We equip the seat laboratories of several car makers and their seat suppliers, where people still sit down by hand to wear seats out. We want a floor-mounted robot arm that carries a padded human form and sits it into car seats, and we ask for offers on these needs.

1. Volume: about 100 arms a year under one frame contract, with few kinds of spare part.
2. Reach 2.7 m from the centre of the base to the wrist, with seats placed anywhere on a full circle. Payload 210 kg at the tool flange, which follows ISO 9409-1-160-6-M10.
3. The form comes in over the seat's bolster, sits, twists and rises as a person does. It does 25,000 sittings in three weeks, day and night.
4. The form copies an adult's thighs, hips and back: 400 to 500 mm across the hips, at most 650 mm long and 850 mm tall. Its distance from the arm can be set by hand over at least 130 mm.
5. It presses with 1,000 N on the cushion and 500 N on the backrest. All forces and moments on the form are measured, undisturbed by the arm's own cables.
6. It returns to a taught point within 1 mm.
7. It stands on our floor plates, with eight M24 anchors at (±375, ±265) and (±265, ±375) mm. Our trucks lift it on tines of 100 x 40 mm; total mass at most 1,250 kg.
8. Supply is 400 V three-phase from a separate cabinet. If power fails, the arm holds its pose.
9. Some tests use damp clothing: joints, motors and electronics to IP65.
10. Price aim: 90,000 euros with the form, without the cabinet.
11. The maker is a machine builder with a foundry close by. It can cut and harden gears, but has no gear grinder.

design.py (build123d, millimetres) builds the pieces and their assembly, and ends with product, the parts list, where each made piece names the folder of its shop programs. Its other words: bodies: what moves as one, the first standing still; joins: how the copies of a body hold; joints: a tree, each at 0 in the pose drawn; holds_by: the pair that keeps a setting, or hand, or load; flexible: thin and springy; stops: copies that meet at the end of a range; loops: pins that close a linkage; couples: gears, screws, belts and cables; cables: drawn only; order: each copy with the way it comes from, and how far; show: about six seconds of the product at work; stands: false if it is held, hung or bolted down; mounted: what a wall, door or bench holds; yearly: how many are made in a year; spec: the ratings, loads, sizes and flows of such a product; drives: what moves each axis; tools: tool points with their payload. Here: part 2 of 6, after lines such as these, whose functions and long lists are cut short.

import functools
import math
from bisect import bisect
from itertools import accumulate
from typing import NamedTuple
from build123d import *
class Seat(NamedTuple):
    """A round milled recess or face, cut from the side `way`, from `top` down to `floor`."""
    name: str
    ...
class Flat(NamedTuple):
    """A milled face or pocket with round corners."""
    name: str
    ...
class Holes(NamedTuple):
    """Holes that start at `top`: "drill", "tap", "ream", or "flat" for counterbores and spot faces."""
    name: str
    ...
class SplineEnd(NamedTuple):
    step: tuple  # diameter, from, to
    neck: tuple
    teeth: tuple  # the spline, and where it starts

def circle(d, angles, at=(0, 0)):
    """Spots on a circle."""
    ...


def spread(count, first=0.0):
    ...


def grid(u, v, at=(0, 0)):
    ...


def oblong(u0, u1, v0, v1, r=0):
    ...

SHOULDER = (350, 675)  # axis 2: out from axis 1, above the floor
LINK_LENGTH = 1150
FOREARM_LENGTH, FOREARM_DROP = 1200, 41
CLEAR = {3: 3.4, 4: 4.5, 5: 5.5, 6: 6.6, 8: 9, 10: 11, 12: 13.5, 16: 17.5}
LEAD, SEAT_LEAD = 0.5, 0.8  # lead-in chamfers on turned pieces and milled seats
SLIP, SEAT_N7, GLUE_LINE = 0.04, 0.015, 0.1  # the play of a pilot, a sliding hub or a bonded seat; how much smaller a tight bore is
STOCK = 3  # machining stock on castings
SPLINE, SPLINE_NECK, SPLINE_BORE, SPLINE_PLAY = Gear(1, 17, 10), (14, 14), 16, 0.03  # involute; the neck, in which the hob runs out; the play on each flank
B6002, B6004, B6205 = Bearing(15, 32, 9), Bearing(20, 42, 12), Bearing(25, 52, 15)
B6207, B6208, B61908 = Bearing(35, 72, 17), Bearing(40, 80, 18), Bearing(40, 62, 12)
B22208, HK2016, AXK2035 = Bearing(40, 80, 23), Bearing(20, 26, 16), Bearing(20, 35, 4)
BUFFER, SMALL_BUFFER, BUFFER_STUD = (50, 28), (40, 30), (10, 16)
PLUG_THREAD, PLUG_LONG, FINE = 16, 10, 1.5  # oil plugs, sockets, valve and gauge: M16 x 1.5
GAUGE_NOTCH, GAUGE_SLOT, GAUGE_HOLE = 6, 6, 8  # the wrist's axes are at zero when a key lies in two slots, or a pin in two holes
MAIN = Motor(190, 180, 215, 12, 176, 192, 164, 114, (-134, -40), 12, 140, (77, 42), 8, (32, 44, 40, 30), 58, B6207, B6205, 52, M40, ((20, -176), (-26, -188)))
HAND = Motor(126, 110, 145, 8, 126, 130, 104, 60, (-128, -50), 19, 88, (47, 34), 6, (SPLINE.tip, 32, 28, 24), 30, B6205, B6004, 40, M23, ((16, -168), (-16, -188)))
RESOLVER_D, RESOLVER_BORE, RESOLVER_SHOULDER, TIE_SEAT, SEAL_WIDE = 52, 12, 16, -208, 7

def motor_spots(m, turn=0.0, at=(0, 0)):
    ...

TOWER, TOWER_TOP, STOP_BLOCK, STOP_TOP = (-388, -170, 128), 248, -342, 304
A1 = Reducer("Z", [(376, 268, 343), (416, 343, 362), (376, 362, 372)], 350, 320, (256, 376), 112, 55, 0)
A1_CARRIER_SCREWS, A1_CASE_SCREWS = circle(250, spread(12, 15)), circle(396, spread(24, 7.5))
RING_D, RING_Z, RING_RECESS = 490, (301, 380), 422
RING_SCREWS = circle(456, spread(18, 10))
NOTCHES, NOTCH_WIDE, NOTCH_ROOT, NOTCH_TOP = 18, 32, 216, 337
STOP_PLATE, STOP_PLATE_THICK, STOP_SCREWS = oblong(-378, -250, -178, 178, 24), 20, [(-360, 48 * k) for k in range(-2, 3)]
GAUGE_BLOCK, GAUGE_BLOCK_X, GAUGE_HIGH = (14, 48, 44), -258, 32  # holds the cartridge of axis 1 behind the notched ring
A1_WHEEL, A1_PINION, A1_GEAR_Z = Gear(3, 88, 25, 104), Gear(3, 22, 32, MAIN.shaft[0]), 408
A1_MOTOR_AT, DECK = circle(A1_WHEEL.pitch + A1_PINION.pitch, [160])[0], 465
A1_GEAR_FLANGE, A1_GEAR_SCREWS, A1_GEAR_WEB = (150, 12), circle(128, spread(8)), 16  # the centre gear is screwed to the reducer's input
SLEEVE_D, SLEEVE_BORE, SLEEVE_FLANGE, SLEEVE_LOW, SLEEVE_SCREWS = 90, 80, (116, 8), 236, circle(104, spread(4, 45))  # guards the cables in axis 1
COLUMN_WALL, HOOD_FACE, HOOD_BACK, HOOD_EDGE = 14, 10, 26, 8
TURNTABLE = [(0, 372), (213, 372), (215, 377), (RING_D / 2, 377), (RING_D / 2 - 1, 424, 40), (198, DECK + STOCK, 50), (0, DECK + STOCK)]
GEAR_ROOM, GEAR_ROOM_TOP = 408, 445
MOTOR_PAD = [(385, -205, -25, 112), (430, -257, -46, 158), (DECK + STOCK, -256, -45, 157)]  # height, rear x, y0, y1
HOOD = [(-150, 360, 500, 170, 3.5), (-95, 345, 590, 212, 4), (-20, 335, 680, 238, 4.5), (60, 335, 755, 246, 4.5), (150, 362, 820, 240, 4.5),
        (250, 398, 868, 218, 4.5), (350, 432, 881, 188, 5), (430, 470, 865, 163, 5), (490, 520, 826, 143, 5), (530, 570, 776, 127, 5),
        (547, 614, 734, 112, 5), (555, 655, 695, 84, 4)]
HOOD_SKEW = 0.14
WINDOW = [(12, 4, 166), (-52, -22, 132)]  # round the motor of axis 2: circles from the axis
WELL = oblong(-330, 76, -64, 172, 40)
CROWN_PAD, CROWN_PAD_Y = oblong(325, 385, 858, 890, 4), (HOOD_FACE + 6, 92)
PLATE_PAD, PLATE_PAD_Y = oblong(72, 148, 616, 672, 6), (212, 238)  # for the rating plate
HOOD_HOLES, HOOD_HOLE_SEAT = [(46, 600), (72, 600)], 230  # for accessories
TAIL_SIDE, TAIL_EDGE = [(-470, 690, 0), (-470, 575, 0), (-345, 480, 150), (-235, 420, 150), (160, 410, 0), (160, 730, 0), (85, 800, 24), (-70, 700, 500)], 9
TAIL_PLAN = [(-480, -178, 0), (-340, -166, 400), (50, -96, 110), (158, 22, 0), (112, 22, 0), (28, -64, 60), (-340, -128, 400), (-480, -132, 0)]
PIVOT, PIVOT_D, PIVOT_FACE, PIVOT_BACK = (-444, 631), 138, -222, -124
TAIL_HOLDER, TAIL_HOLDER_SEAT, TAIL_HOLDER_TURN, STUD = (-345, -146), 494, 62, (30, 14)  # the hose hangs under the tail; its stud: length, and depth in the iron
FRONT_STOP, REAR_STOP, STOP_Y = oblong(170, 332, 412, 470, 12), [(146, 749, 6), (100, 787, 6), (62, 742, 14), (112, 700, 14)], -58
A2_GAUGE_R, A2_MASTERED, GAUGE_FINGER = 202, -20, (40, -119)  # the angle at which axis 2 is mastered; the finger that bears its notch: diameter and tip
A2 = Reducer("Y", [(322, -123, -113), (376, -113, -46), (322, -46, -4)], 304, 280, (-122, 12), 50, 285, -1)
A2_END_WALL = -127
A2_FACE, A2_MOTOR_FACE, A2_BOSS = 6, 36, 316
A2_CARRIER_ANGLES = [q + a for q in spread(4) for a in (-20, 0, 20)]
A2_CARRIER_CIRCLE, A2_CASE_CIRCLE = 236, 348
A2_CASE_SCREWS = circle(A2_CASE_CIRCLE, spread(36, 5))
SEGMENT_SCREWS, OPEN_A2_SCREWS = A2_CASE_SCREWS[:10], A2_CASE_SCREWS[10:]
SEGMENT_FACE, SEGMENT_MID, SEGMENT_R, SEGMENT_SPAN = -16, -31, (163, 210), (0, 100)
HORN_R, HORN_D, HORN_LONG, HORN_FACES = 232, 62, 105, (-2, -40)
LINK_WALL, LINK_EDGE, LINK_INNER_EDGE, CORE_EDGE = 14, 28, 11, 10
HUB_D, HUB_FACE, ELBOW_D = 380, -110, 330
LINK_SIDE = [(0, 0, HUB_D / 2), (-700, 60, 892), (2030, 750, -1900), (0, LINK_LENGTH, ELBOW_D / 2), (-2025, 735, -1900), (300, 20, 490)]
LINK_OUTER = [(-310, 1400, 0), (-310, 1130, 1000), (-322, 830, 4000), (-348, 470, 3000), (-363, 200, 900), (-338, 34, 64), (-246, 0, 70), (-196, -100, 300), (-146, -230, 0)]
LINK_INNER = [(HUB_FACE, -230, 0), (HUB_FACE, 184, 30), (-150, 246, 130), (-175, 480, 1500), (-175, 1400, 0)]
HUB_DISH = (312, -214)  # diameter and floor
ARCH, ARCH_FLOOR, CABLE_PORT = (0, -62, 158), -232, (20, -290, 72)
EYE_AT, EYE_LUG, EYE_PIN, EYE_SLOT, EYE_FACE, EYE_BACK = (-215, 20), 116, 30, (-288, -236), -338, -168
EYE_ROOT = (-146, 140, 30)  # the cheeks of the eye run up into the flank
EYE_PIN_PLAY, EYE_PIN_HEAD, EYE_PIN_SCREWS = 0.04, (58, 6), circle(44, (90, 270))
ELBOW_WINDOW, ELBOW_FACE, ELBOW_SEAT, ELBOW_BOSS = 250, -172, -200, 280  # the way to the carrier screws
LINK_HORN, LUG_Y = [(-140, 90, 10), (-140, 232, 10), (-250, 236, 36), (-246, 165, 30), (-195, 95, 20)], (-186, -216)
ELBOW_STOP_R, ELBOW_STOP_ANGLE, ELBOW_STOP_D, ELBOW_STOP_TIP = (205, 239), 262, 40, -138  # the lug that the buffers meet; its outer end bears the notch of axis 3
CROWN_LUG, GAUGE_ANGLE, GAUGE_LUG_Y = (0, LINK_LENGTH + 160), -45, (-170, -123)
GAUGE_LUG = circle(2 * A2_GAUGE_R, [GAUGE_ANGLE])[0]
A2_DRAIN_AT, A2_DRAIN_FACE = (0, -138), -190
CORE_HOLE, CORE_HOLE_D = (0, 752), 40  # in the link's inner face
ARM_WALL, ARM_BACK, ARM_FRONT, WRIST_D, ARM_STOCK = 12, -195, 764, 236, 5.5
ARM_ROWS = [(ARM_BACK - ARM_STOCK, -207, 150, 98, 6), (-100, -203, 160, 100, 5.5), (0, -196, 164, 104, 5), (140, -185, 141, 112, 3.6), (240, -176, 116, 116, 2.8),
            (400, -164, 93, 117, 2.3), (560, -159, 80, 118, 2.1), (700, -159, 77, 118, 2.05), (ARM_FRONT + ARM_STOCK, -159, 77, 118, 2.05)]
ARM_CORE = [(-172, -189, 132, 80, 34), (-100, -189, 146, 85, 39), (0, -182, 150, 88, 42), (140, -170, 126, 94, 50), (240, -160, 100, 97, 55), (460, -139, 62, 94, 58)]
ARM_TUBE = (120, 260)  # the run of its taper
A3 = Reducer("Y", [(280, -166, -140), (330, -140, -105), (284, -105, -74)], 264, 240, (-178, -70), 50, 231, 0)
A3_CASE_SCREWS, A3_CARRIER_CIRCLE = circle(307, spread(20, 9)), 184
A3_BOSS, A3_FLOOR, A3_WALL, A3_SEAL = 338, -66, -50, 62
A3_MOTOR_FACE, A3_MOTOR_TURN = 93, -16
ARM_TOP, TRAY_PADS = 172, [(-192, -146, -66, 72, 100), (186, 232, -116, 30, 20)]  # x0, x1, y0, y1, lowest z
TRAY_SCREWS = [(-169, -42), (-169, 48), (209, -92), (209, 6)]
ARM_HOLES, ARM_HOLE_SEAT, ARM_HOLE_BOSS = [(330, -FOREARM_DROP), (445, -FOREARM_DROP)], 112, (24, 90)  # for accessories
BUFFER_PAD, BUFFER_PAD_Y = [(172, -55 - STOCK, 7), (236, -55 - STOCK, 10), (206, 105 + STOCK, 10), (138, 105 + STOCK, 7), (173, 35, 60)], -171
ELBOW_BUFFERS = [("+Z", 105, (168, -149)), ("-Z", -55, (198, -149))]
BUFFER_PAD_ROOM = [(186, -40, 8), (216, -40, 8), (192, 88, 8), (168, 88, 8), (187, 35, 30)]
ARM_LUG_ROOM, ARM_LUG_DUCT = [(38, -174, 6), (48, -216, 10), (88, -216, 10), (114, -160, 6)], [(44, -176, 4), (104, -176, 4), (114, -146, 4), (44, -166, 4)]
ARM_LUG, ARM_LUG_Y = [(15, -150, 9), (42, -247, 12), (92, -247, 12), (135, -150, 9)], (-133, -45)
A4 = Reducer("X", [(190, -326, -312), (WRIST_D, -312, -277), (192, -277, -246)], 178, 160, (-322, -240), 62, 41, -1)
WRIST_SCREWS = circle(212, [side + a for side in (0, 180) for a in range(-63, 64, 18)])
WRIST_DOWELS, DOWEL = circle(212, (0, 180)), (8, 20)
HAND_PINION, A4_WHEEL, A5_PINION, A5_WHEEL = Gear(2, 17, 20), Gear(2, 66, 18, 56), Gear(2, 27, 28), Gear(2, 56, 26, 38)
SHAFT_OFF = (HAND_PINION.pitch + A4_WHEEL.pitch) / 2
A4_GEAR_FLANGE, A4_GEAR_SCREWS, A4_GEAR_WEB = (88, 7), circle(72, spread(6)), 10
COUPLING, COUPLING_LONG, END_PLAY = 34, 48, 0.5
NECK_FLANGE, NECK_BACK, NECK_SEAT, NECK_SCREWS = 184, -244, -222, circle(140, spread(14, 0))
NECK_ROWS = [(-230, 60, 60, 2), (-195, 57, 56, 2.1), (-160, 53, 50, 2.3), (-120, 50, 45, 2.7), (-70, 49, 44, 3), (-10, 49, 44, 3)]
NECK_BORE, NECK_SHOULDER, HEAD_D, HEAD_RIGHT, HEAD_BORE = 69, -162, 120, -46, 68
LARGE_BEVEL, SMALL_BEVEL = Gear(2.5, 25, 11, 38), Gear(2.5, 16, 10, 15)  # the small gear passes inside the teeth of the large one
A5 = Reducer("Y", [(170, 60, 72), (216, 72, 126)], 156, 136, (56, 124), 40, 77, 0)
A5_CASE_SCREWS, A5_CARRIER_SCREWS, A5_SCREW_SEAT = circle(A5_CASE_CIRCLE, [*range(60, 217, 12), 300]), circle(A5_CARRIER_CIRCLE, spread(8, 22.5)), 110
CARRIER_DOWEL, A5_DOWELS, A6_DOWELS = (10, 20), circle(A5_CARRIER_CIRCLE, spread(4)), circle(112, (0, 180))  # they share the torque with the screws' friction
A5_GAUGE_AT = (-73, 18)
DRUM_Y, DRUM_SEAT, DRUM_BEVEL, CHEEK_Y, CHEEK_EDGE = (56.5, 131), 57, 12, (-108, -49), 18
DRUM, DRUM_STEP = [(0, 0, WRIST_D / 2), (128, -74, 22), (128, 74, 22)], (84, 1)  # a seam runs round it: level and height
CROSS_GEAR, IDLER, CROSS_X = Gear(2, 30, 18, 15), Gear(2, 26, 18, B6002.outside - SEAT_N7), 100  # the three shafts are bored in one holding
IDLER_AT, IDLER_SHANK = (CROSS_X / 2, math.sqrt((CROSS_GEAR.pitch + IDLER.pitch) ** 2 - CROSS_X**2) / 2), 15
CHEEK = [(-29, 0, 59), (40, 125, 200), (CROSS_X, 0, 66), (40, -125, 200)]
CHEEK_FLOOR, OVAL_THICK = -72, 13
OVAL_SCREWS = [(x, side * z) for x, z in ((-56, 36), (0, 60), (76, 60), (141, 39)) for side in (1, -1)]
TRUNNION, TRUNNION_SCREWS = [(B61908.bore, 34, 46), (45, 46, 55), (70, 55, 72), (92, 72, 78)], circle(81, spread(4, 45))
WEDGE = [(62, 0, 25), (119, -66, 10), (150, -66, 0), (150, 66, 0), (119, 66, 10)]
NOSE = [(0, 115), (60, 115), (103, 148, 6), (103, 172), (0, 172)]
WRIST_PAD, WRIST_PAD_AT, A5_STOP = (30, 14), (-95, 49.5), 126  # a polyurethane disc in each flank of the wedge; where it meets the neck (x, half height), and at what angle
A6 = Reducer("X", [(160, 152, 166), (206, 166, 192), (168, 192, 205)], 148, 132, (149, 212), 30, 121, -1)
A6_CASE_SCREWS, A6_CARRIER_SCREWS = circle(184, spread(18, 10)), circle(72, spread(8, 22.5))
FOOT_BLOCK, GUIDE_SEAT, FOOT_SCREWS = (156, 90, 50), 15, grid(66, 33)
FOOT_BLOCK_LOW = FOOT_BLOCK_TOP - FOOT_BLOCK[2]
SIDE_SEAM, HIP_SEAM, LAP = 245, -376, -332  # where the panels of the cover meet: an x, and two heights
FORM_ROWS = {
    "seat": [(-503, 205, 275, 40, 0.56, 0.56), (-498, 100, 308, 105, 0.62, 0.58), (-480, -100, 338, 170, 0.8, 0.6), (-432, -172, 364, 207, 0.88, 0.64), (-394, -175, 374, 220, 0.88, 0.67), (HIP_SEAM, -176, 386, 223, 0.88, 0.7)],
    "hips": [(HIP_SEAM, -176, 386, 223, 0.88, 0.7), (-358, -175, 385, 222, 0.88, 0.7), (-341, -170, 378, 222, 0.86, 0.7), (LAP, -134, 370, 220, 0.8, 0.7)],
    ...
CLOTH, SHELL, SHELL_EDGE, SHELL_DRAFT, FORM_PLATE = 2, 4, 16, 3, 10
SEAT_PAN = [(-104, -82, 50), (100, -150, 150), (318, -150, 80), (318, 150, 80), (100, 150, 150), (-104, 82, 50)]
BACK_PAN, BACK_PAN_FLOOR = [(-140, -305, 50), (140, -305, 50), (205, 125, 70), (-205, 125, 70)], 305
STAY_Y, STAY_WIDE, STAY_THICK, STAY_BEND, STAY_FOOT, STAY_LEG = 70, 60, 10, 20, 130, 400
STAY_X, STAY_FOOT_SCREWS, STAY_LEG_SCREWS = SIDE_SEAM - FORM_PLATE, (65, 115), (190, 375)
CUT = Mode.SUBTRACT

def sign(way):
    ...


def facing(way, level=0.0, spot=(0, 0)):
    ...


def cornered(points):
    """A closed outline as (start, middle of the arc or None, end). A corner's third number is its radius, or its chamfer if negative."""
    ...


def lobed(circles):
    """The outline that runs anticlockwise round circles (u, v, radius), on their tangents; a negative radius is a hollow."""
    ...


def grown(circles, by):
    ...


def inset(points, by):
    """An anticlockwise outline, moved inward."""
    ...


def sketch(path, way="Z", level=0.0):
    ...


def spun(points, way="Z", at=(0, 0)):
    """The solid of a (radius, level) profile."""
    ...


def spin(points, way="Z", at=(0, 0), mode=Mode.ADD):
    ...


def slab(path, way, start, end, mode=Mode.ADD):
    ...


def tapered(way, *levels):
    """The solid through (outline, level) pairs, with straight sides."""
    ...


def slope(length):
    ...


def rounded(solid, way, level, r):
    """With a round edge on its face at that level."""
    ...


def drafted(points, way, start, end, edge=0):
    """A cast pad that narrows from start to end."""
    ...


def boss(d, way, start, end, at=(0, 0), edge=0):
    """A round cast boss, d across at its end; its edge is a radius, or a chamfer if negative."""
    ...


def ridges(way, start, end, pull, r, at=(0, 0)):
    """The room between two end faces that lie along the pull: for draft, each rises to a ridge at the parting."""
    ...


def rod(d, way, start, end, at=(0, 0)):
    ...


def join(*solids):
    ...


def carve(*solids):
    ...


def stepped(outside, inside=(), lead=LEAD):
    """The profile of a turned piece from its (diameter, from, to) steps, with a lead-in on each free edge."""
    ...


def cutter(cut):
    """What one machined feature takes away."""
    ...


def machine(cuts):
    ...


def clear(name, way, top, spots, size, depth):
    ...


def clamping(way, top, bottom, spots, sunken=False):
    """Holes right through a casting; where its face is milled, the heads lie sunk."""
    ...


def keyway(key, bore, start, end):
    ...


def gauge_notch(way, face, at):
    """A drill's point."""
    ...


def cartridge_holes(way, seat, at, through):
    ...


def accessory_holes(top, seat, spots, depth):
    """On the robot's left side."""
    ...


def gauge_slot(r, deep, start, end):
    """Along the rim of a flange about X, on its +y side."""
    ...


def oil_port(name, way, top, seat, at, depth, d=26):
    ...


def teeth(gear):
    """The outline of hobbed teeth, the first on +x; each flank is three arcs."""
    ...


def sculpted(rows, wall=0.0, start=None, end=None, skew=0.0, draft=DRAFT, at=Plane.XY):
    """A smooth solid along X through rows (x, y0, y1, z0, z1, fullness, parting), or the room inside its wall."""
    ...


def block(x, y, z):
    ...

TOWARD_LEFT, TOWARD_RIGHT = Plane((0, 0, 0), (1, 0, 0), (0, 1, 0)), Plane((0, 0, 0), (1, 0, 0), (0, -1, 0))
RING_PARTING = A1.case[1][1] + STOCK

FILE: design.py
@functools.cache
def ring_casting():
    low, high, bore, recess = RING_Z[0] - STOCK, RING_Z[1] + STOCK, A1.case[0][0] / 2 - STOCK, RING_RECESS / 2 - STOCK
    below, above = slope(RING_PARTING - low), slope(high - RING_PARTING)
    notch = drafted(oblong(NOTCH_ROOT, RING_D / 2 + 20, -NOTCH_WIDE / 2 - 1, NOTCH_WIDE / 2 + 1, 9), "Z", low - 1, NOTCH_TOP)
    with BuildPart() as casting:
        spin([(bore, low), (RING_D / 2 - below, low), (RING_D / 2, RING_PARTING), (RING_D / 2 - above, high), (recess, high), (recess - above, RING_PARTING), (bore - below, RING_PARTING)])
        add([notch.rotate(Axis.Z, a) for a in spread(NOTCHES)], mode=CUT)
    return casting.part


RING_CLAMPS = clamping("+Z", RING_Z[1] + STOCK, NOTCH_TOP, circle(457, spread(6)), True)
RING_CUTS = [
    Seat("Underside", "-Z", RING_Z[0], RING_Z[0] - STOCK, RING_D + 8),
    Seat("Relief round the reducer", "-Z", RING_Z[0] + 6, RING_Z[0], A1.case[0][0] + 2),
    Seat("Top face", "+Z", RING_Z[1], RING_Z[1] + STOCK, RING_D + 8),
    Seat("Pilot for the column", "+Z", A1.case[1][1], RING_Z[1], RING_RECESS, fit=True),
    Seat("Bore for the reducer", "+Z", RING_Z[0] + 5, A1.case[1][1], A1.case[0][0], fit=True),
    Holes("Reducer screws", "+Z", A1.case[1][1], A1_CASE_SCREWS, 10, 20, "tap"),
    Holes("Column screws", "+Z", RING_Z[1], RING_SCREWS, CLEAR[16], RING_Z[1] - RING_Z[0] + 0.5),
    gauge_notch("-X", -RING_D / 2, (0, STOP_TOP + STOP_PLATE_THICK + GAUGE_HIGH)),
]


def make_notched_ring():
    with BuildPart() as ring:
        add(ring_casting())
        machine(RING_CLAMPS + RING_CUTS)
    return ring.part


# ---------------------------------------------------------------- rotating column


@functools.cache
def hood(wall=0):
    rows = [(x, -high, -low, -out, out, n, 0) for x, low, high, out, n in (HOOD[:-3] + [(522, 566, 780, 126, 5)] if wall else HOOD)]
    return sculpted(rows, wall, start=(30, "dome"), skew=HOOD_SKEW, at=TOWARD_LEFT)


def window(start=60, end=270):
    circles = [(SHOULDER[0] + u, SHOULDER[1] + v, r) for u, v, r in WINDOW]
    return tapered("Y", (lobed(grown(circles, -3)), start), (lobed(grown(circles, 6)), end))


def tail():
    with BuildPart() as rib:
        slab(cornered(TAIL_PLAN), "Z", RING_Z[1], 900)
        slab(cornered(TAIL_SIDE), "Y", -200, 50, Mode.INTERSECT)
        chamfer([edge for edge in rib.edges().filter_by(Axis.Z, reverse=True).filter_by(Axis.Y, reverse=True) if edge.center().Z > TAIL_SIDE[3][1] + 1 and edge.center().Y < HOOD_FACE], TAIL_EDGE)
    return rib.part


def gear_room():
    return boss(GEAR_ROOM - 12, "Z", 360, GEAR_ROOM_TOP, edge=-6)


A2_NOTCH_AT, A2_FINGER_AT = [circle(2 * r, [GAUGE_ANGLE - 90 - A2_MASTERED], SHOULDER)[0] for r in (A2_GAUGE_R, A2_GAUGE_R + 14)]


@functools.cache
def column_casting():
    reach = (-300, 600)
    with BuildPart() as casting:
        add(hood() & block(reach, (HOOD_FACE, 300), (RING_Z[1] + 4, 900)))
        fillet(casting.faces().filter_by(Plane.XZ)[0].edges().filter_by(GeomType.LINE, reverse=True), HOOD_EDGE)
        add(window(), mode=CUT)
        fillet(casting.edges(Select.NEW), HOOD_EDGE)
        join(drafted(CROWN_PAD, "Y", *CROWN_PAD_Y, 3), drafted(PLATE_PAD, "Y", *PLATE_PAD_Y, 3))
        carve(hood(COLUMN_WALL) & block(reach, (HOOD_BACK, 300), (RING_Z[1] + 4 + COLUMN_WALL, 900)))
        slab(cornered(WELL), "Z", 900, DECK - 12, CUT)
        join(spun(TURNTABLE), tail(), boss(A2_BOSS, "Y", A2_MOTOR_FACE + STOCK, A2_FACE - STOCK, SHOULDER))
        join(boss(PIVOT_D - 5, "Y", PIVOT_BACK, PIVOT_FACE - STOCK, PIVOT), drafted(FRONT_STOP, "Y", HOOD_BACK - 3, STOP_Y, 6), drafted(REAR_STOP, "Y", HOOD_FACE + 4, STOP_Y, 3))
        join(boss(GAUGE_FINGER[0], "Y", HOOD_BACK - 2, GAUGE_FINGER[1], A2_FINGER_AT, -2))
        join(tapered("Z", *[(cornered(oblong(rear, A1_MOTOR_AT[0] + 101, y0, y1, 26)), z) for z, rear, y0, y1 in MOTOR_PAD]))
        carve(gear_room(), boss(SLEEVE_D - 8, "Z", DECK + 10, GEAR_ROOM_TOP - 10))
        carve(boss(MAIN.spigot - 8, "Y", A2_MOTOR_FACE + 10, A2_FACE - 10, SHOULDER), boss(MAIN.spigot - 8, "Z", DECK + 10, GEAR_ROOM_TOP - 10, A1_MOTOR_AT, -4))
        carve(boss(B22208.bore - 8, "Y", PIVOT_FACE - 10, -100, PIVOT), boss(SLEEVE_FLANGE[0] + 4, "Z", DECK + 10, DECK))
    return casting.part


A2_COLUMN_SCREWS = circle(A2_CARRIER_CIRCLE, A2_CARRIER_ANGLES, SHOULDER)
A1_OIL_AT = (60, -150)
COLUMN_CUTS = [
    Seat("End of the spigot", "-Z", RING_Z[1] - 5, RING_Z[1] - 8, RING_RECESS + 12),
    Seat("Face on the notched ring", "-Z", RING_Z[1], RING_Z[1] - 5, RING_D + 6, island=RING_RECESS - SLIP, fit=True),
    Seat("Room for the gears", "-Z", GEAR_ROOM_TOP - 4, RING_Z[1] - 5, GEAR_ROOM),
    Holes("Ring screws", "-Z", RING_Z[1], RING_SCREWS, 16, 35, "tap"),
    Holes("Seat for the hose holder", "-Z", TAIL_HOLDER_SEAT - 34, [TAIL_HOLDER], 28, 34, "flat"),
    Holes("Its stud", "-Z", TAIL_HOLDER_SEAT, [TAIL_HOLDER], 8, STUD[1] + 3, "tap"),
    Seat("Bore for the cable sleeve", "-Z", DECK + 1, GEAR_ROOM_TOP, SLEEVE_D, fit=True),
    Flat("Face for motor 1", "+Z", DECK, DECK + STOCK + 1, (MAIN.flange + 4, MAIN.flange + 3), A1_MOTOR_AT, 18),
    Seat("Pilot for motor 1", "+Z", DECK - 6, DECK, MAIN.spigot, A1_MOTOR_AT, fit=True),
    Holes("Motor 1 screws", "+Z", DECK, motor_spots(MAIN, 0, A1_MOTOR_AT), 12, 24, "tap"),
    Holes("Sleeve screws", "+Z", DECK, SLEEVE_SCREWS, 5, 11, "tap"),
    Holes("Seat for the oil plug", "+Z", DECK + STOCK, [A1_OIL_AT], 26, STOCK, "flat"),
    Holes("Oil plug", "+Z", DECK, [A1_OIL_AT], PLUG_THREAD, 23, "tap", FINE),
    Seat("Face toward reducer 2", "-Y", A2_FACE, A2_FACE - STOCK, A2_BOSS + 6, SHOULDER),
    Seat("Pilot for the carrier", "-Y", A2.ends[1], A2_FACE, A2.hub, SHOULDER, fit=True),
    Seat("Pilot for motor 2", "-Y", A2_MOTOR_FACE + STOCK + 1, A2.ends[1], MAIN.spigot, SHOULDER, fit=True),
    clear("Carrier screws", "-Y", A2.ends[1], A2_COLUMN_SCREWS, 16, A2_MOTOR_FACE + STOCK - A2.ends[1]),
    Seat("Face of the pivot", "-Y", PIVOT_FACE, PIVOT_FACE - STOCK, PIVOT_D + 6, PIVOT),
    Seat("Bore for the pivot pin", "-Y", PIVOT_FACE + 60, PIVOT_FACE, B22208.bore, PIVOT, fit=True),
    gauge_notch("-Y", GAUGE_FINGER[1], A2_NOTCH_AT),
    Seat("Face for motor 2", "+Y", A2_MOTOR_FACE, A2_MOTOR_FACE + STOCK + 1, 264, SHOULDER),
    Holes("Motor 2 screws", "+Y", A2_MOTOR_FACE, motor_spots(MAIN, 0, SHOULDER), 12, 28, "tap"),
    *accessory_holes(PLATE_PAD_Y[1] + 2, HOOD_HOLE_SEAT, HOOD_HOLES, 17),
]


def make_rotating_column():
    with BuildPart() as column:
        add(column_casting())
        machine(COLUMN_CUTS)
    return column.part


# ---------------------------------------------------------------- stop segment of axis 2

HORNS = [("-Z", HORN_FACES[0], (HORN_R, SEGMENT_MID)), ("-X", HORN_FACES[1], (SEGMENT_MID, HORN_R))]


@functools.cache
def segment_casting():
    (inner, outer), (first, last), half = SEGMENT_R, SEGMENT_SPAN, SEGMENT_FACE - SEGMENT_MID + STOCK

    def sector(by):
        ends = [first + math.degrees(by / inner), (first + last) / 2, last - math.degrees(by / inner)]
        far, near = [[Vector(*p) for p in circle(2 * r, ends)] for r in (outer - by, inner + by)]
        return [tuple(far), (far[2], None, near[2]), tuple(near[::-1]), (near[0], None, far[0])]

    with BuildPart() as casting:
        join(tapered("Y", (sector(1), SEGMENT_MID - half), (sector(0), SEGMENT_MID), (sector(1), SEGMENT_MID + half)))
        for way, face, at in HORNS:
            rows = [(face - STOCK - 1, 0, HORN_D / 2), (face + 22, 2, HORN_D / 2), (face + 60, 14, 24), (face + HORN_LONG, 44, 11)]
            shift = lambda by: (at[0] - by, at[1]) if way == "-Z" else (at[0], at[1] - by)
            join(Solid.make_loft([Wire.make_circle(r, facing(way[1], level, shift(by))) for level, by, r in rows]) & ridges(way, face - 2, face + 2 * HORN_LONG, "Y", 60, at))
    return casting.part


SEGMENT_CLAMPS = clamping("+Y", SEGMENT_MID + HORN_D / 2, SEGMENT_MID - HORN_D / 2, [(HORN_R - 10, HORN_FACES[0] + 45), (HORN_FACES[1] + 45, HORN_R - 10)])
SEGMENT_CUTS = [
    Seat("Face on the reducer", "-Y", A2.case[1][2], A2.case[1][2] - 12, A2.case[1][0] + 6),
    Seat("Face under the screw heads", "+Y", SEGMENT_FACE, SEGMENT_FACE + 12, A2.case[1][0] + 6),
    clear("Reducer screws", "+Y", SEGMENT_FACE, SEGMENT_SCREWS, 12, SEGMENT_FACE - A2.case[1][2]),
    *[cut for way, face, at in HORNS for cut in (Seat("Face for the buffer", way, face, face - STOCK - 1, HORN_D + 4, at), Holes("Buffer stud", way, face, [at], BUFFER_STUD[0], 20, "tap"))],
]


def make_stop_segment():
    with BuildPart() as segment:
        add(segment_casting())
        machine(SEGMENT_CLAMPS + SEGMENT_CUTS)
    return segment.part


# ---------------------------------------------------------------- link arm

ELBOW = (0, LINK_LENGTH)


def link_profile(wall=0):
    return Solid.extrude(sketch(cornered(inset(LINK_OUTER + LINK_INNER, wall)), "X", -HUB_D), Vector(2 * HUB_D, 0, 0))


def link_rim(body, side):
    """The edges between the flanks and the inner (1) or outer (-1) face."""
    edges = [edge for face in body.faces() if face.geom_type in (GeomType.PLANE, GeomType.CYLINDER) and abs(face.normal_at().X) < 1e-6 and face.normal_at().Y * side > 0 for edge in face.edges()]
    return [edge for edge in edges if edges.count(edge) == 1]


@functools.cache
def beam(wall=0):
    """Hub and beam are one body, whose flanks narrow outward by the draft; with a wall, the room inside it."""
    with BuildPart() as body:
        add(tapered("Y", *[(lobed(grown(LINK_SIDE, by - wall)), y) for y, by in ((HUB_FACE + 10, slope(10)), (HUB_FACE - 270, -slope(270)))]))
        add(link_profile(wall), mode=Mode.INTERSECT)
        if wall:
            chamfer(link_rim(body.part, -1), CORE_EDGE)
            add(block((-HUB_D, HUB_D), (-HUB_D, 0), (ARCH[1] + ARCH[2] / 2, 2 * LINK_LENGTH)), mode=Mode.INTERSECT)
        else:
            fillet(link_rim(body.part, -1), LINK_EDGE)
            fillet(link_rim(body.part, 1), LINK_INNER_EDGE)
    return body.part


def arch(wall=0):
    x, z, r = ARCH
    return spun([(0, ARCH_FLOOR + wall), (r + wall, ARCH_FLOOR + wall, -12 if wall else 18), (r + wall + 6, -400), (0, -400)], "Y", (x, z))


def hub_dish():
    """The room in front of reducer 2; below the axis its floor follows the outer face."""
    d, floor = HUB_DISH
    return spun([(0, HUB_FACE + 1), (d / 2, HUB_FACE + 1), (d / 2 - 2, -165), (80, floor), (0, floor)], "Y") & link_profile(-1).moved(Pos(0, LINK_WALL + 4, 0))


def elbow_stop():
    """Two round ends, and the flanks between them."""
    ends = [circle(2 * r, [ELBOW_STOP_ANGLE], ELBOW)[0] for r in ELBOW_STOP_R]
    sizes = lambda by: lobed([(*ends[0], ELBOW_STOP_D / 2 + by), (*ends[1], 12 + by)])
    return rounded(tapered("Y", (sizes(slope(ELBOW_STOP_TIP + 182)), -182), (sizes(0), ELBOW_STOP_TIP)), "Y", ELBOW_STOP_TIP, 5)


def eye_lug():
    ends = [(*EYE_AT, EYE_LUG / 2 - 3), EYE_ROOT]
    return rounded(tapered("Y", (lobed(grown(ends, slope(EYE_FACE - EYE_BACK))), EYE_BACK), (lobed(ends), EYE_FACE - STOCK)), "Y", EYE_FACE - STOCK, 10)


def link_openings(out=0):
    """The elbow's window, the cable port at the shoulder, the slot for the rod's eye and the hole for its pin."""
    x, y, d = CABLE_PORT
    slot = lobed([(*EYE_AT, EYE_LUG / 2 + 2), (EYE_AT[0] - 60, EYE_AT[1] + 90, 30), (EYE_AT[0] - 70, EYE_AT[1] - 70, 20), (EYE_AT[0] + 22, EYE_AT[1] - 80, 30)])
    pin = [(0, EYE_SLOT[1] - 2), (EYE_PIN / 2 - 3, EYE_SLOT[1] - 2), (EYE_PIN / 2 - 3, -201), (22, -198), (23, -160), (0, -160)]
    return [boss(ELBOW_WINDOW, "Y", -330 - out, -270, ELBOW), rod(d, "Z", 60 - out, 125, (x, y)),
            Solid.extrude(sketch(slot, "Y", EYE_SLOT[0]), Vector(0, EYE_SLOT[1] - EYE_SLOT[0], 0)), spun(pin, "Y", EYE_AT)]


@functools.cache
def link_skin():
    with BuildPart() as skin:
        add(beam())
        join(eye_lug(), boss(ELBOW_BOSS, "Y", ELBOW_SEAT - STOCK, ELBOW_FACE + STOCK, ELBOW), drafted(LINK_HORN, "Y", *LUG_Y, 6), elbow_stop())
        join(boss(52, "Y", *LUG_Y, CROWN_LUG, 6), boss(44, "Y", *GAUGE_LUG_Y[::-1], GAUGE_LUG, 6), boss(36, "Y", -170, A2_DRAIN_FACE - 2, A2_DRAIN_AT, -2))
        carve(arch(), hub_dish())
    return skin.part


@functools.cache
def link_room():
    hub = spun([(0, HUB_FACE), (HUB_D / 2 + 2, HUB_FACE), (HUB_D / 2, -166), (70, -246), (0, -246)], "Y")
    with BuildPart() as room:
        add(beam(LINK_WALL))
        carve(arch(LINK_WALL), hub, boss(EYE_LUG + 24, "Y", -100, -380, EYE_AT), boss(ELBOW_BOSS, "Y", -160, ELBOW_SEAT - STOCK, ELBOW))
    return room.part


@functools.cache
def link_casting():
    with BuildPart() as casting:
        add(link_skin())
        carve(link_room(), *link_openings())
    return casting.part


A3_LINK_SCREWS = circle(A3_CARRIER_CIRCLE, spread(12, 15), ELBOW)
A2_OIL_AT, A2_OIL_SEAT, GAUGE_SEAT = (0, 10), ARCH_FLOOR + 2, -168
LINK_CLAMPS = [*clamping("+Y", -170, -220, [(0, CROWN_LUG[1] + 14), (-196, 205), (-228, 205)]), Holes("Eye pin, pilot", "-Y", EYE_FACE - 30, [EYE_AT], EYE_PIN - 0.6, 205)]
LINK_CUTS = [
    Seat("Face on reducer 2", "+Y", A2.case[1][1], A2.case[1][1] + STOCK, 386),
    Seat("Pilot for reducer 2", "+Y", A2_END_WALL - 4, A2.case[1][1], A2.case[0][0], fit=True),
    Holes("Reducer 2 screws", "+Y", A2.case[1][1], A2_CASE_SCREWS, 12, 26, "tap"),
    Seat("Face toward reducer 3", "+Y", ELBOW_FACE, ELBOW_FACE + STOCK, ELBOW_BOSS + 6, ELBOW),
    Seat("Pilot for the carrier", "+Y", A3.ends[0], ELBOW_FACE, A3.hub, ELBOW, fit=True),
    clear("Carrier screws", "+Y", A3.ends[0], A3_LINK_SCREWS, 16, A3.ends[0] - ELBOW_SEAT + STOCK),
    Holes("Seats for the carrier screws", "-Y", ELBOW_SEAT - STOCK, A3_LINK_SCREWS, 28, STOCK, "flat"),
    Seat("Face for the eye pin", "-Y", EYE_FACE, EYE_FACE - 25, 60, EYE_AT),
    Seat("Bore for the eye pin", "-Y", EYE_SLOT[1] + 32, EYE_FACE, EYE_PIN, EYE_AT, fit=True),
    Holes("Eye pin screws", "-Y", EYE_FACE, [(EYE_AT[0] + u, EYE_AT[1] + v) for u, v in EYE_PIN_SCREWS], 6, 13, "tap"),
    Holes("Seat for the gauge cartridge", "-Y", -172, [GAUGE_LUG], 20, 4, "flat"),
    *cartridge_holes("-Y", GAUGE_SEAT, GAUGE_LUG, GAUGE_LUG_Y[1]),
    gauge_notch("+Y", ELBOW_STOP_TIP, circle(2 * ELBOW_STOP_R[1], [ELBOW_STOP_ANGLE], ELBOW)[0]),
    Holes("Core hole", "+Y", -170, [CORE_HOLE], CORE_HOLE_D, 24),
    *oil_port("oil drain of axis 2", "-Y", A2_DRAIN_FACE - 2, A2_DRAIN_FACE, A2_DRAIN_AT, 34),
    *oil_port("oil plug of axis 2", "-Y", ARCH_FLOOR, A2_OIL_SEAT, A2_OIL_AT, HUB_DISH[1] - A2_OIL_SEAT + 3),
    Holes("Seat for the oil plug of axis 3", "-Y", ELBOW_SEAT - STOCK, [ELBOW], 28, STOCK, "flat"),
    Holes("Oil plug of axis 3", "-Y", ELBOW_SEAT, [ELBOW], PLUG_THREAD, A3.ends[0] - ELBOW_SEAT + 3, "tap", FINE),
]


def make_link_arm():
    with BuildPart() as link:
        add(link_casting())
        machine(LINK_CLAMPS + LINK_CUTS)
    return link.part


# ---------------------------------------------------------------- forearm

ARM_AXIS = (0, -FOREARM_DROP)
REAR_MOTORS = [(0, -FOREARM_DROP + side * SHAFT_OFF) for side in (1, -1)]  # axis 4 above, axis 5 below
MOUTH, MOUTH_LONG = 186, 34
CONDUIT_D, CONDUIT_BORE, CONDUIT_END, GROMMET_HOLES = 38, 34, 390, {9: (6, 0), 7: (-7, 0)}  # keeps the leads of motor 6 off the drive shafts


@functools.cache
def arm_body():
    return sculpted([(x, low, high, -half, half, n, 0) for x, low, high, half, n in ARM_ROWS], start=(14, "flat"), at=TOWARD_RIGHT)


def motor_pad(margin):
    half = MAIN.flange / 2 + margin
    return [(u, v, 28) for u, v in circle(2 * math.sqrt(2) * half, spread(4, 45 + A3_MOTOR_TURN))]

@functools.cache
def arm_skin():
    with BuildPart() as skin:
        add(arm_body() & ridges("X", ARM_BACK + 1.5, ARM_FRONT - 1.5, "Y", 250))
        join(boss(A3_BOSS, "Y", 0, A3.case[1][2] - STOCK), drafted(BUFFER_PAD, "Y", -60, BUFFER_PAD_Y, 3), drafted(ARM_LUG, "Y", *ARM_LUG_Y[::-1], 6))
        join(drafted(motor_pad(8), "Y", 50, A3_MOTOR_FACE + STOCK))
        for x0, x1, y0, y1, low in TRAY_PADS:
            side = oblong(x0, x1, low, ARM_TOP + ARM_STOCK, 6)
            join(tapered("Y", *[(cornered(inset(side, slope(y))), y) for y in (y0, 0, y1)]))
        carve(boss(A3.case[2][0] - 2 * STOCK - 3, "Y", -125, A3_FLOOR - STOCK, edge=-3))
    return skin.part


@functools.cache
def arm_room():
    bore, end = WRIST_D / 2 - ARM_WALL, ARM_FRONT - MOUTH_LONG
    with BuildPart() as room:
        add(tapered("X", *[(cornered(oblong(-half, half, low, high, -bevel)), x) for x, low, high, half, bevel in ARM_CORE]))
        spin([(0, ARM_TUBE[0]), (bore - 20, ARM_TUBE[0]), (bore, ARM_TUBE[1]), (bore, end), (0, end)], "X", ARM_AXIS)
        carve(boss(A3_BOSS - 16, "Y", -130, A3_WALL, edge=-8), drafted(motor_pad(4 + ARM_WALL), "Y", 130, A3_MOTOR_FACE - 30))
        carve(*[boss(ARM_HOLE_BOSS[0], "Y", 130, ARM_HOLE_BOSS[1], at, -3) for at in ARM_HOLES])
        join(drafted(ARM_LUG_ROOM, "Y", ARM_LUG_Y[1] - 14, ARM_LUG_Y[0] + 16), drafted(ARM_LUG_DUCT, "Y", -30, -72), drafted(BUFFER_PAD_ROOM, "Y", -40, BUFFER_PAD_Y + 36))
    return room.part


def arm_openings(out=10):
    return [rod(MOUTH, "X", ARM_FRONT - MOUTH_LONG - 10, ARM_FRONT + out, ARM_AXIS), boss(MAIN.spigot - 10, "Y", 115 + out, 50), boss(A3_SEAL - 16, "Y", A3_FLOOR - STOCK - 1, A3_WALL + 5),
            *[rod(d - 2 * STOCK, "X", ARM_BACK - out, ARM_BACK + 45, at) for d, at in zip((HAND.spigot, HAND.spigot, CONDUIT_D), (*REAR_MOTORS, ARM_AXIS))]]


@functools.cache
def arm_casting():
    with BuildPart() as casting:
        add(arm_skin())
        carve(arm_room(), *arm_openings())
    return casting.part


def on_arm(spots):
    return [(y, z - FOREARM_DROP) for y, z in spots]


ARM_GAUGE_AT, ARM_GAUGE_SEAT = circle(2 * ELBOW_STOP_R[1], [-74])[0], ARM_LUG_Y[1] - 2
ARM_CLAMPS = {"X": clamping("-X", ARM_BACK - ARM_STOCK, ARM_BACK + 30, grid(36, 14, ARM_AXIS), True),
              "Y": [*clamping("-Y", ARM_LUG_Y[0], ARM_LUG_Y[1], [(56, -202), (82, -202)]),
                    *[cut for way, y in (("-Y", TRAY_PADS[1][2]), ("+Y", TRAY_PADS[1][3])) for cut in clamping(way, y, -43, [(198, 143), (220, 143)])]],
              "Z": [cut for way, z in (("+Z", 170), ("-Z", -200)) for cut in clamping(way, z, z - sign(way) * 100, [(-60, 0), (100, 0), (330, 0)])]}
ARM_CUTS = [
    Seat("Face for reducer 3", "-Y", A3.case[1][2], A3.case[1][2] - 30, A3.case[1][0] + 2),
    Seat("Pilot for reducer 3", "-Y", A3_FLOOR, A3.case[1][2], A3.case[2][0], fit=True),
    Seat("Bore for the shaft seal", "-Y", A3_FLOOR + SEAL_WIDE + 1, A3_FLOOR, A3_SEAL, fit=True),
    Seat("Way for the input gear", "-Y", A3_WALL + 1, A3_FLOOR + SEAL_WIDE + 1, A3_SEAL - 8),
    Holes("Reducer 3 screws", "-Y", A3.case[1][2], A3_CASE_SCREWS, 12, 28, "tap"),
    Flat("Face for motor 3", "+Y", A3_MOTOR_FACE, A3_MOTOR_FACE + 27, (MAIN.flange + 6, MAIN.flange + 6), r=24, turn=A3_MOTOR_TURN),
    Seat("Pilot for motor 3", "+Y", A3_MOTOR_FACE - 7, A3_MOTOR_FACE, MAIN.spigot, fit=True),
    Holes("Motor 3 screws", "+Y", A3_MOTOR_FACE, motor_spots(MAIN, A3_MOTOR_TURN), 12, 23, "tap"),
    *accessory_holes(WRIST_D / 2, ARM_HOLE_SEAT, ARM_HOLES, 12),
    Flat("Rear face", "-X", ARM_BACK, ARM_BACK - ARM_STOCK, (210, 376), (0, -28)),
    *[Seat("Pilot for a wrist motor", "-X", ARM_BACK + 7, ARM_BACK, HAND.spigot, at, fit=True) for at in REAR_MOTORS],
    Seat("Bore for the conduit", "-X", ARM_BACK + 26, ARM_BACK, CONDUIT_D + GLUE_LINE, ARM_AXIS, fit=True),
    Holes("Wrist motor screws", "-X", ARM_BACK, [p for at in REAR_MOTORS for p in motor_spots(HAND, 0, at)], 8, 18, "tap"),
    Seat("Face for the wrist", "+X", ARM_FRONT, ARM_FRONT + ARM_STOCK, WRIST_D + 8, ARM_AXIS),
    *[Seat("Way for a coupling", "+X", ARM_FRONT - MOUTH_LONG - 1, ARM_FRONT, COUPLING + 8, at) for at in REAR_MOTORS],
    Holes("Wrist screws", "+X", ARM_FRONT, on_arm(WRIST_SCREWS), 10, 25, "tap"),
    Holes("Wrist dowels", "+X", ARM_FRONT, on_arm(WRIST_DOWELS), DOWEL[0], DOWEL[1] / 2 + 2, "ream"),
    *[Flat("Pad for the tray", "+Z", ARM_TOP, ARM_TOP + ARM_STOCK, (x1 - x0 + 8, y1 - y0 + 8), ((x0 + x1) / 2, (y0 + y1) / 2)) for x0, x1, y0, y1, _ in TRAY_PADS],
    Holes("Tray screws", "+Z", ARM_TOP, TRAY_SCREWS, 8, 15, "tap"),
    *[cut for way, face, at in ELBOW_BUFFERS for cut in (Holes("Seat for a buffer", way, face + sign(way) * STOCK, [at], SMALL_BUFFER[0] + 4, STOCK, "flat"), Holes("Buffer stud", way, face, [at], BUFFER_STUD[0], 20, "tap"))],
    Holes("Seat for the gauge cartridge", "+Y", ARM_LUG_Y[1], [ARM_GAUGE_AT], 20, 2, "flat"),
    *cartridge_holes("+Y", ARM_GAUGE_SEAT, ARM_GAUGE_AT, ARM_LUG_Y[0]),
]


def make_forearm():
    with BuildPart() as arm:
        add(arm_casting())
        machine([cut for cuts in ARM_CLAMPS.values() for cut in cuts] + ARM_CUTS)
    return arm.part


CONDUIT_PROFILE = stepped([(CONDUIT_D, ARM_BACK, CONDUIT_END)], [(CONDUIT_BORE, ARM_BACK, CONDUIT_END)])


def make_lead_conduit():
    return turned(CONDUIT_PROFILE)


# ---------------------------------------------------------------- neck and swing housing of the wrist


@functools.cache
def neck_skin():
    with BuildPart() as skin:
        add(sculpted([(x, -wide, wide, -tall, tall, n, 0) for x, tall, wide, n in NECK_ROWS]))
        for d, way, start, end in ((NECK_FLANGE, "X", NECK_BACK, NECK_SEAT), (HEAD_D, "Y", HEAD_RIGHT, A5.ends[0])):
            join(rod(d, way, start - 6, end + 6) & ridges(way, start - 2, end + 2, "Z", d / 2 + 1))
    return skin.part


def neck_room(out=10):
    bore, cross = NECK_BORE / 2, HEAD_BORE / 2 - STOCK
    return [spun([(0, NECK_BACK - out), (bore, NECK_BACK - out), (bore, -16, 6), (0, -16)], "X"), rod(2 * cross, "Y", HEAD_RIGHT - out, A5.ends[0] + out)]


@functools.cache
def neck_casting():
    with BuildPart() as casting:
        add(neck_skin())
        carve(*neck_room())
    return casting.part


NECK_UNDERCUT = Seat("Face under the screw heads", "+X", NECK_SEAT, NECK_SEAT + 8, NECK_FLANGE + 4, island=122)
NECK_CUTS = [
    Seat("Rear face", "-X", NECK_BACK, NECK_BACK - 5, NECK_FLANGE + 6),
    Seat("Pilot for the carrier", "-X", A4.ends[1], NECK_BACK, A4.hub, fit=True),
    Seat("Bore for the tube's bearings", "-X", NECK_SHOULDER, A4.ends[1], B6208.outside - SEAT_N7, fit=True),
    clear("Carrier screws", "-X", A4.ends[1], NECK_SCREWS, 10, NECK_SEAT - A4.ends[1] + 5),
    Seat("Face for reducer 5", "+Y", A5.ends[0], A5.ends[0] + 5, HEAD_D + 6),
    Seat("Cross bore", "+Y", HEAD_RIGHT - 6, A5.ends[0], HEAD_BORE - SEAT_N7, fit=True),
    Holes("Reducer 5 screws", "+Y", A5.ends[0], A5_CARRIER_SCREWS, 12, 19, "tap"),
    Holes("Reducer 5 dowels", "+Y", A5.ends[0], A5_DOWELS, CARRIER_DOWEL[0], CARRIER_DOWEL[1] / 2 + 1, "ream"),
    gauge_slot(NECK_FLANGE / 2, 4, NECK_BACK - 5, NECK_SEAT + 5),
    Seat("Right face", "-Y", HEAD_RIGHT, HEAD_RIGHT - 5, HEAD_D + 6),
    Holes("Gauge hole of axis 5", "-Y", HEAD_RIGHT + 1, [A5_GAUGE_AT], GAUGE_HOLE, 9, "ream"),
]


def make_wrist_neck():
    with BuildPart() as neck:
        add(neck_casting())
        machine([NECK_UNDERCUT, *NECK_CUTS])
    return neck.part


CROSS_AT, GEAR_ROOMS = [(0, 0), (CROSS_X, 0)], (100, 100)
TRUNNION_FLOORS = (CHEEK_Y[1] + 1, -TRUNNION[2][1] + 1)  # the first bore goes right through; the second leaves the cheek a wall


def nose_room(out=10):
    floor = A6.ends[0] + 2
    return [rod(A6.case[0][0] - 2 * STOCK, "X", floor, A6.case[1][1] + out), boss(84, "X", floor + 1, CROSS_X + 16, (18, 0), -8)]


@functools.cache
def swing_skin():
    inner, outer = DRUM_Y[0], DRUM_Y[1] + STOCK
    with BuildPart() as casting:
        seam, step = DRUM_STEP
        join(tapered("Y", *[(lobed(grown(DRUM, slope(outer - seam) + by)), y) for y, by in ((inner, -DRUM_BEVEL - step), (inner + DRUM_BEVEL, step + slope(seam - inner)), (seam, step))]))
        join(tapered("Y", *[(lobed(grown(DRUM, slope(outer - y))), y) for y in (seam, outer)]))
        join(rounded(tapered("Y", (lobed(grown(CHEEK, slope(CHEEK_Y[1] - CHEEK_Y[0]))), CHEEK_Y[1]), (lobed(CHEEK), CHEEK_Y[0] - STOCK)), "Y", CHEEK_Y[1], CHEEK_EDGE))
        slab(cornered(WEDGE), "Y", CHEEK_Y[1] - CHEEK_EDGE / 2, inner + DRUM_BEVEL / 2)
        join(spun(NOSE, "X") & ridges("X", 0, A6.case[1][1] + 2, "Y", NOSE[2][0] + 1))
        carve(boss(A5.case[1][0] - 10, "Y", outer + 1, A5.case[1][1] + STOCK, edge=-3), boss(A5.case[0][0] - 8, "Y", A5.case[1][1] + 10, inner - 0.5))
        for at, room, end in zip(CROSS_AT, GEAR_ROOMS, (TRUNNION_FLOORS[0], TRUNNION_FLOORS[1] - STOCK)):
            carve(boss(room - 8, "Y", CHEEK_Y[0] - 5, CHEEK_FLOOR - STOCK, at, -3), boss(TRUNNION[2][0] - 8, "Y", CHEEK_FLOOR - 5, end, at))
    return casting.part


@functools.cache
def swing_casting():
    with BuildPart() as casting:
        add(swing_skin())
        carve(*nose_room())
    return casting.part


SWING_CUTS = [
    Seat("Face for the round cover", "+Y", DRUM_Y[1], DRUM_Y[1] + STOCK, 350),
    Seat("Bore for reducer 5", "+Y", A5.case[1][1], DRUM_Y[1], A5.case[1][0], fit=True),
    Seat("Way for its nose", "+Y", DRUM_Y[0] - 0.5, A5.case[1][1], A5.case[0][0] + 1),
    clear("Reducer 5 screws", "+Y", A5.case[1][1], A5_CASE_SCREWS, 8, A5.case[1][1] - DRUM_Y[0]),
    Flat("Face for the oval cover", "-Y", CHEEK_Y[0], CHEEK_Y[0] - STOCK, (270, 190), (39, 0), 40),
    *[Seat("Room for a gear", "-Y", CHEEK_FLOOR, CHEEK_Y[0], room, at) for room, at in zip((*GEAR_ROOMS, IDLER.tip + 5), (*CROSS_AT, IDLER_AT))],
    *[Seat("Bore for a trunnion", "-Y", floor, CHEEK_FLOOR, TRUNNION[2][0], at, fit=True) for floor, at in zip(TRUNNION_FLOORS, CROSS_AT)],
    Seat("Room for the bevel gears", "-Y", -8, TRUNNION_FLOORS[1], TRUNNION[1][0] + 2, CROSS_AT[1]),
    Holes("Seat of the idler's pin", "-Y", CHEEK_FLOOR, [IDLER_AT], B6002.bore, IDLER_SHANK + 0.5, "ream"),
    Holes("Gauge hole of axis 5", "-Y", CHEEK_Y[0], [A5_GAUGE_AT], GAUGE_HOLE, CHEEK_Y[1] - CHEEK_Y[0] + 1, "ream"),
    Holes("Trunnion screws", "-Y", CHEEK_FLOOR, [(x + u, v) for x, _ in CROSS_AT for u, v in TRUNNION_SCREWS], 5, 13, "tap"),
    Holes("Oval cover screws", "-Y", CHEEK_Y[0], OVAL_SCREWS, 5, 12, "tap"),
    Holes("Seats for the reducer 5 screws", "-Y", DRUM_Y[0], A5_CASE_SCREWS, 15, DRUM_SEAT - DRUM_Y[0], "flat"),
    Seat("Face for reducer 6", "+X", A6.case[1][1], A6.case[1][1] + 6, A6.case[1][0] + 20),
    Seat("Pilot for reducer 6", "+X", A6.ends[0] - 2, A6.case[1][1], A6.case[0][0], fit=True),
    Seat("Way for the input bevel", "+X", CROSS_X + 8, A6.ends[0] - 2, SMALL_BEVEL.tip + 4),
    Holes("Reducer 6 screws", "+X", A6.case[1][1], A6_CASE_SCREWS, 8, 16, "tap"),
]


# Each pad's seat is cut as the neck lies at that stop.
PAD_SEATS = {side * A5_STOP: Seat("Seat for a stop pad", way, -side * (WRIST_PAD_AT[1] + WRIST_PAD[1]), -side * WRIST_PAD_AT[1], WRIST_PAD[0], (WRIST_PAD_AT[0], 0)) for side, way in ((1, "+Z"), (-1, "-Z"))}


def make_swing_housing():
    with BuildPart() as swing:
        add(swing_casting())
        machine(SWING_CUTS)
        carve(*[Rot(0, -angle, 0) * cutter(seat)[0] for angle, seat in PAD_SEATS.items()])
    return swing.part


# ---------------------------------------------------------------- the form: one body of seat, hips and back, in the tool's frame

SEAT_PAN_FLOOR, FORM_REACH = FOOT_BLOCK_LOW - FORM_PLATE - GLUE_LINE - SHELL, (-600, 600)
PANS = {"seat": (SEAT_PAN, "Z", LAP - CLOTH, SEAT_PAN_FLOOR), "back": (BACK_PAN, "X", SIDE_SEAM + GLUE_LINE, BACK_PAN_FLOOR)}
FORM_SECTIONS = {"seat": 20, "hips": 4, "back": 30}


def blend(rows, t):
    """The cubic B-spline of the rows, from t = 0 to 1."""
    spans = len(rows) - 3
    knots, k = [0] * 3 + [i / spans for i in range(spans + 1)] + [1] * 3, min(int(t * spans), spans - 1)
    near = rows[k:k + 4]
    for r in (1, 2, 3):
        near = [[p + (q - p) * (t - knots[i]) / (knots[i + 4 - r] - knots[i]) for p, q in zip(a, b)] for i, (a, b) in enumerate(zip(near, near[1:]), k + r)]
    return near[0]


def form_row(part, t, wall):
    """A row of the surface that lies `wall` under the skin."""
    (z, front, rear, half, *full), before, after = [blend(FORM_ROWS[part], t + step) for step in (0, -1e-6, 1e-6)]
    dz, d_front, d_rear, d_half, *d_full = [b - a for a, b in zip(before, after)]
    lift = wall * {"seat": (1 - t) ** 2, "hips": 0, "back": -t**6}[part]
    inward = lambda rate: (lift * rate - wall * math.hypot(dz, rate)) / dz
    ends, fullness, wide = [], [], half + inward(d_half)
    for side, x, dx, k, dk in zip((-1, 1), (front, rear), (d_front, d_rear), full, d_full):
        corner, rate = Vector(side * (x - SIDE_SEAM), half), Vector(side * dx, d_half)
        out, deep = Vector(corner.Y, corner.X).normalized(), corner.X + inward(rate.X)
        reach = (4 + 3 * k) / 8 * out.dot(corner) + inward(((4 + 3 * k) * out.dot(rate) + 3 * dk * out.dot(corner)) / 8)
        ends.append(SIDE_SEAM + side * deep)
        fullness.append((8 * reach / out.dot(Vector(deep, wide)) - 4) / 3)
    return [z + lift, *ends, wide, *fullness]


def form_section(z, front, rear, half, *full):
    return Wire([Edge.make_bezier((SIDE_SEAM, side * half, z), (SIDE_SEAM + k * (x - SIDE_SEAM), side * half, z), (x, side * k * half, z), (x, 0, z)) for x, k in zip((front, rear), full) for side in (1, -1)])


@functools.cache
def form_body(part, wall=0):
    count = FORM_SECTIONS[part]
    rows = [form_row(part, k / count, wall) for k in range(count + 1)]
    if part == "seat":
        rows[-1] = form_row("hips", 0, wall)
    return Solid.make_loft([form_section(*row) for row in rows])


def form_half(side):
    """What lies behind (1) or before (-1) the side seams."""
    return block(sorted((SIDE_SEAM, side * FORM_REACH[1])), FORM_REACH, FORM_REACH)


# The curved panels are drawn over a block and cut to their seams before they are sewn
def cover_panel(parts, side=0):
    """Of stretch cloth; the allowances of its seams lie inside"""
    with BuildPart() as panel:
        join(*[form_body(part).cut(form_body(part, CLOTH)) for part in parts])
        if side:
            carve(form_half(-side))
    return panel.part


def make_seat_panel():
    return cover_panel(["seat"])


def make_thigh_panel():
    return cover_panel(["hips"], -1)


def make_back_panel():
    return cover_panel(["hips", "back"], 1)


def make_chest_panel():
    return cover_panel(["back"], -1)


def lap_outline():
    """In arcs."""
    spots = [Vector(*tuple(edge @ (k / 12))[:2]) for edge in form_section(*form_row("hips", 1, CLOTH)).order_edges() for k in range(12)]
    return [(spots[k], spots[k + 1], spots[(k + 2) % len(spots)]) for k in range(0, len(spots), 2)]


LAP_OPENING = inset(SEAT_PAN, SHELL)


def make_lap_panel():
    with BuildPart() as panel:
        slab(lap_outline(), "Z", 0, CLOTH)
        slab(cornered(LAP_OPENING), "Z", 0, CLOTH, CUT)
    return panel.part


def pan(part, wall=0.0, past=0.0):
    """The body of a shell, or what lies `wall` under its face, drawn on past its rim."""
    outline, way, rim, floor = PANS[part]
    down, lean = math.copysign(1, floor - rim), math.tan(math.radians(SHELL_DRAFT))
    levels = (rim - down * past, floor - down * wall)
    return rounded(tapered(way, *[(cornered(inset(outline, wall + down * (level - rim) * lean)), level) for level in levels]), way, levels[1], SHELL_EDGE - wall)


SEAT_STAY_SPOTS = [(STAY_X - run, side * STAY_Y) for side in (1, -1) for run in STAY_FOOT_SCREWS]
SEAT_SHELL_CUTS = [clear("Room for the tips of the plate's screws", "+Z", SEAT_PAN_FLOOR + SHELL + 1, FOOT_SCREWS + SEAT_STAY_SPOTS, 8, SHELL + 2)]


def form_shell(part, cuts=()):
    with BuildPart() as shell:
        join(pan(part))
        carve(pan(part, SHELL, 1))
        machine(cuts)
    return shell.part


def make_seat_shell():
    return form_shell("seat", SEAT_SHELL_CUTS)


def make_back_shell():
    return form_shell("back")


def seat_cushion():
    with BuildPart() as cushion:
        join(form_body("seat", CLOTH), form_body("hips", CLOTH))
        carve(block(FORM_REACH, FORM_REACH, (LAP - CLOTH, 0)))
    return cushion.part


def make_seat_padding():
    with BuildPart() as padding:
        join(seat_cushion())
        carve(pan("seat", -GLUE_LINE, 5))
    return padding.part


def back_recess():
    """For the shell, its plate and the stays."""
    way = oblong(-STAY_Y - STAY_WIDE, STAY_Y + STAY_WIDE, LAP - 30, BACK_PAN[0][1] + 60, 10)
    return [pan("back", -GLUE_LINE, SIDE_SEAM - 90), tapered("X", (cornered(inset(way, 10)), STAY_X + 4), (cornered(inset(way, 5)), 90))]


def make_back_padding():
    with BuildPart() as padding:
        join(form_body("back", CLOTH))
        carve(*back_recess())
    return padding.part


SEAT_PLATE, BACK_PLATE = inset(SEAT_PAN, 24), inset(BACK_PAN, 0.5)
BACK_STAY_SPOTS = [(side * STAY_Y, FOOT_BLOCK_LOW + run) for side in (1, -1) for run in STAY_LEG_SCREWS]
SEAT_PLATE_CUTS = [Holes("Foot and stay screws", "+Z", FORM_PLATE, FOOT_SCREWS + SEAT_STAY_SPOTS, 8, FORM_PLATE + 3, "tap")]
BACK_PLATE_CUTS = [Holes("Stay screws", "+Z", FORM_PLATE, BACK_STAY_SPOTS, 8, FORM_PLATE + 3, "tap")]


def make_seat_plate():
    return milled(cornered(SEAT_PLATE), "Z", 0, FORM_PLATE, SEAT_PLATE_CUTS)


def make_back_plate():
    return milled(cornered(BACK_PLATE), "Z", 0, FORM_PLATE, BACK_PLATE_CUTS)


STAY_CUTS = [clear("Foot", "+Z", STAY_THICK, [(-run, 0) for run in STAY_FOOT_SCREWS], 8, STAY_THICK), clear("Leg", "-X", -STAY_THICK, [(0, run) for run in STAY_LEG_SCREWS], 8, STAY_THICK)]


def make_back_stay():
    """An angle: its foot runs along -x from the corner, its leg up."""
    t, r = STAY_THICK, STAY_BEND
    with BuildPart() as stay:
        slab(cornered([(-STAY_FOOT, 0), (0, 0, r + t), (0, STAY_LEG), (-t, STAY_LEG), (-t, t, r), (-STAY_FOOT, t)]), "Y", -STAY_WIDE / 2, STAY_WIDE / 2)
        machine(STAY_CUTS)
    return stay.part


# ---------------------------------------------------------------- turned and milled pieces


def turned(profile, cuts=(), way="Z"):
    with BuildPart() as piece:
        spin(profile, way)
        machine(cuts)
    return piece.part


def milled(path, way, start, end, cuts=()):
    with BuildPart() as piece:
        slab(path, way, start, end)
        machine(cuts)
    return piece.part


def hobbed(gear, start):
    """Cuts teeth in the blank, from `start` on."""
    gaps = Face(Wire.make_circle(gear.tip / 2 + 1), [teeth(gear).outer_wire()])
    extrude(gaps.moved(Pos(0, 0, start)), gear.wide, (0, 0, 1), mode=CUT)


def groove(d, start, end):
    spin([(d / 2, start), (d / 2 + 8, start), (d / 2 + 8, end), (d / 2, end)], mode=CUT)


# The teeth are hobbed and case-hardened; their flanks stay unground, for want of a gear grinder
def geared(profile, gears, key=None, cuts=(), grooves=()):
    """A turned blank with teeth or splines, each (gear, start), and a keyway in its bore."""
    with BuildPart() as wheel:
        spin(profile)
        for gear, start in gears:
            hobbed(gear, start)
        if key:
            keyway(key, gears[0][0].bore, -1, profile[-1][1] + 1)
        for sizes in grooves:
            groove(*sizes)
        machine(cuts)
    return wheel.part


def wheel_blank(gear):
    return [(gear.bore / 2, 0, -LEAD), (gear.tip / 2, 0), (gear.tip / 2, gear.wide), (gear.bore / 2, gear.wide, -LEAD)]


def dished_blank(gear, dish, web):
    """Its web lies on a flange at z = 0; the screws' heads lie in the dish."""
    return [*wheel_blank(gear)[:-1], (dish / 2, gear.wide, -LEAD), (dish / 2, web), (gear.bore / 2, web, -LEAD)]


def spline_end(shoulder, side):
    """A shaft's splined end, which stands out from its shoulder toward `side`."""
    neck, tip = shoulder + side * SPLINE_NECK[1], shoulder + side * (SPLINE_NECK[1] + SPLINE.wide)
    return SplineEnd((SPLINE.tip, *sorted((shoulder, tip))), (SPLINE_NECK[0], *sorted((shoulder, neck))), (SPLINE, min(neck, tip)))


A1_WHEEL_BLANK, A4_WHEEL_BLANK = dished_blank(A1_WHEEL, A1_GEAR_FLANGE[0], A1_GEAR_WEB), dished_blank(A4_WHEEL, A4_GEAR_FLANGE[0], A4_GEAR_WEB)
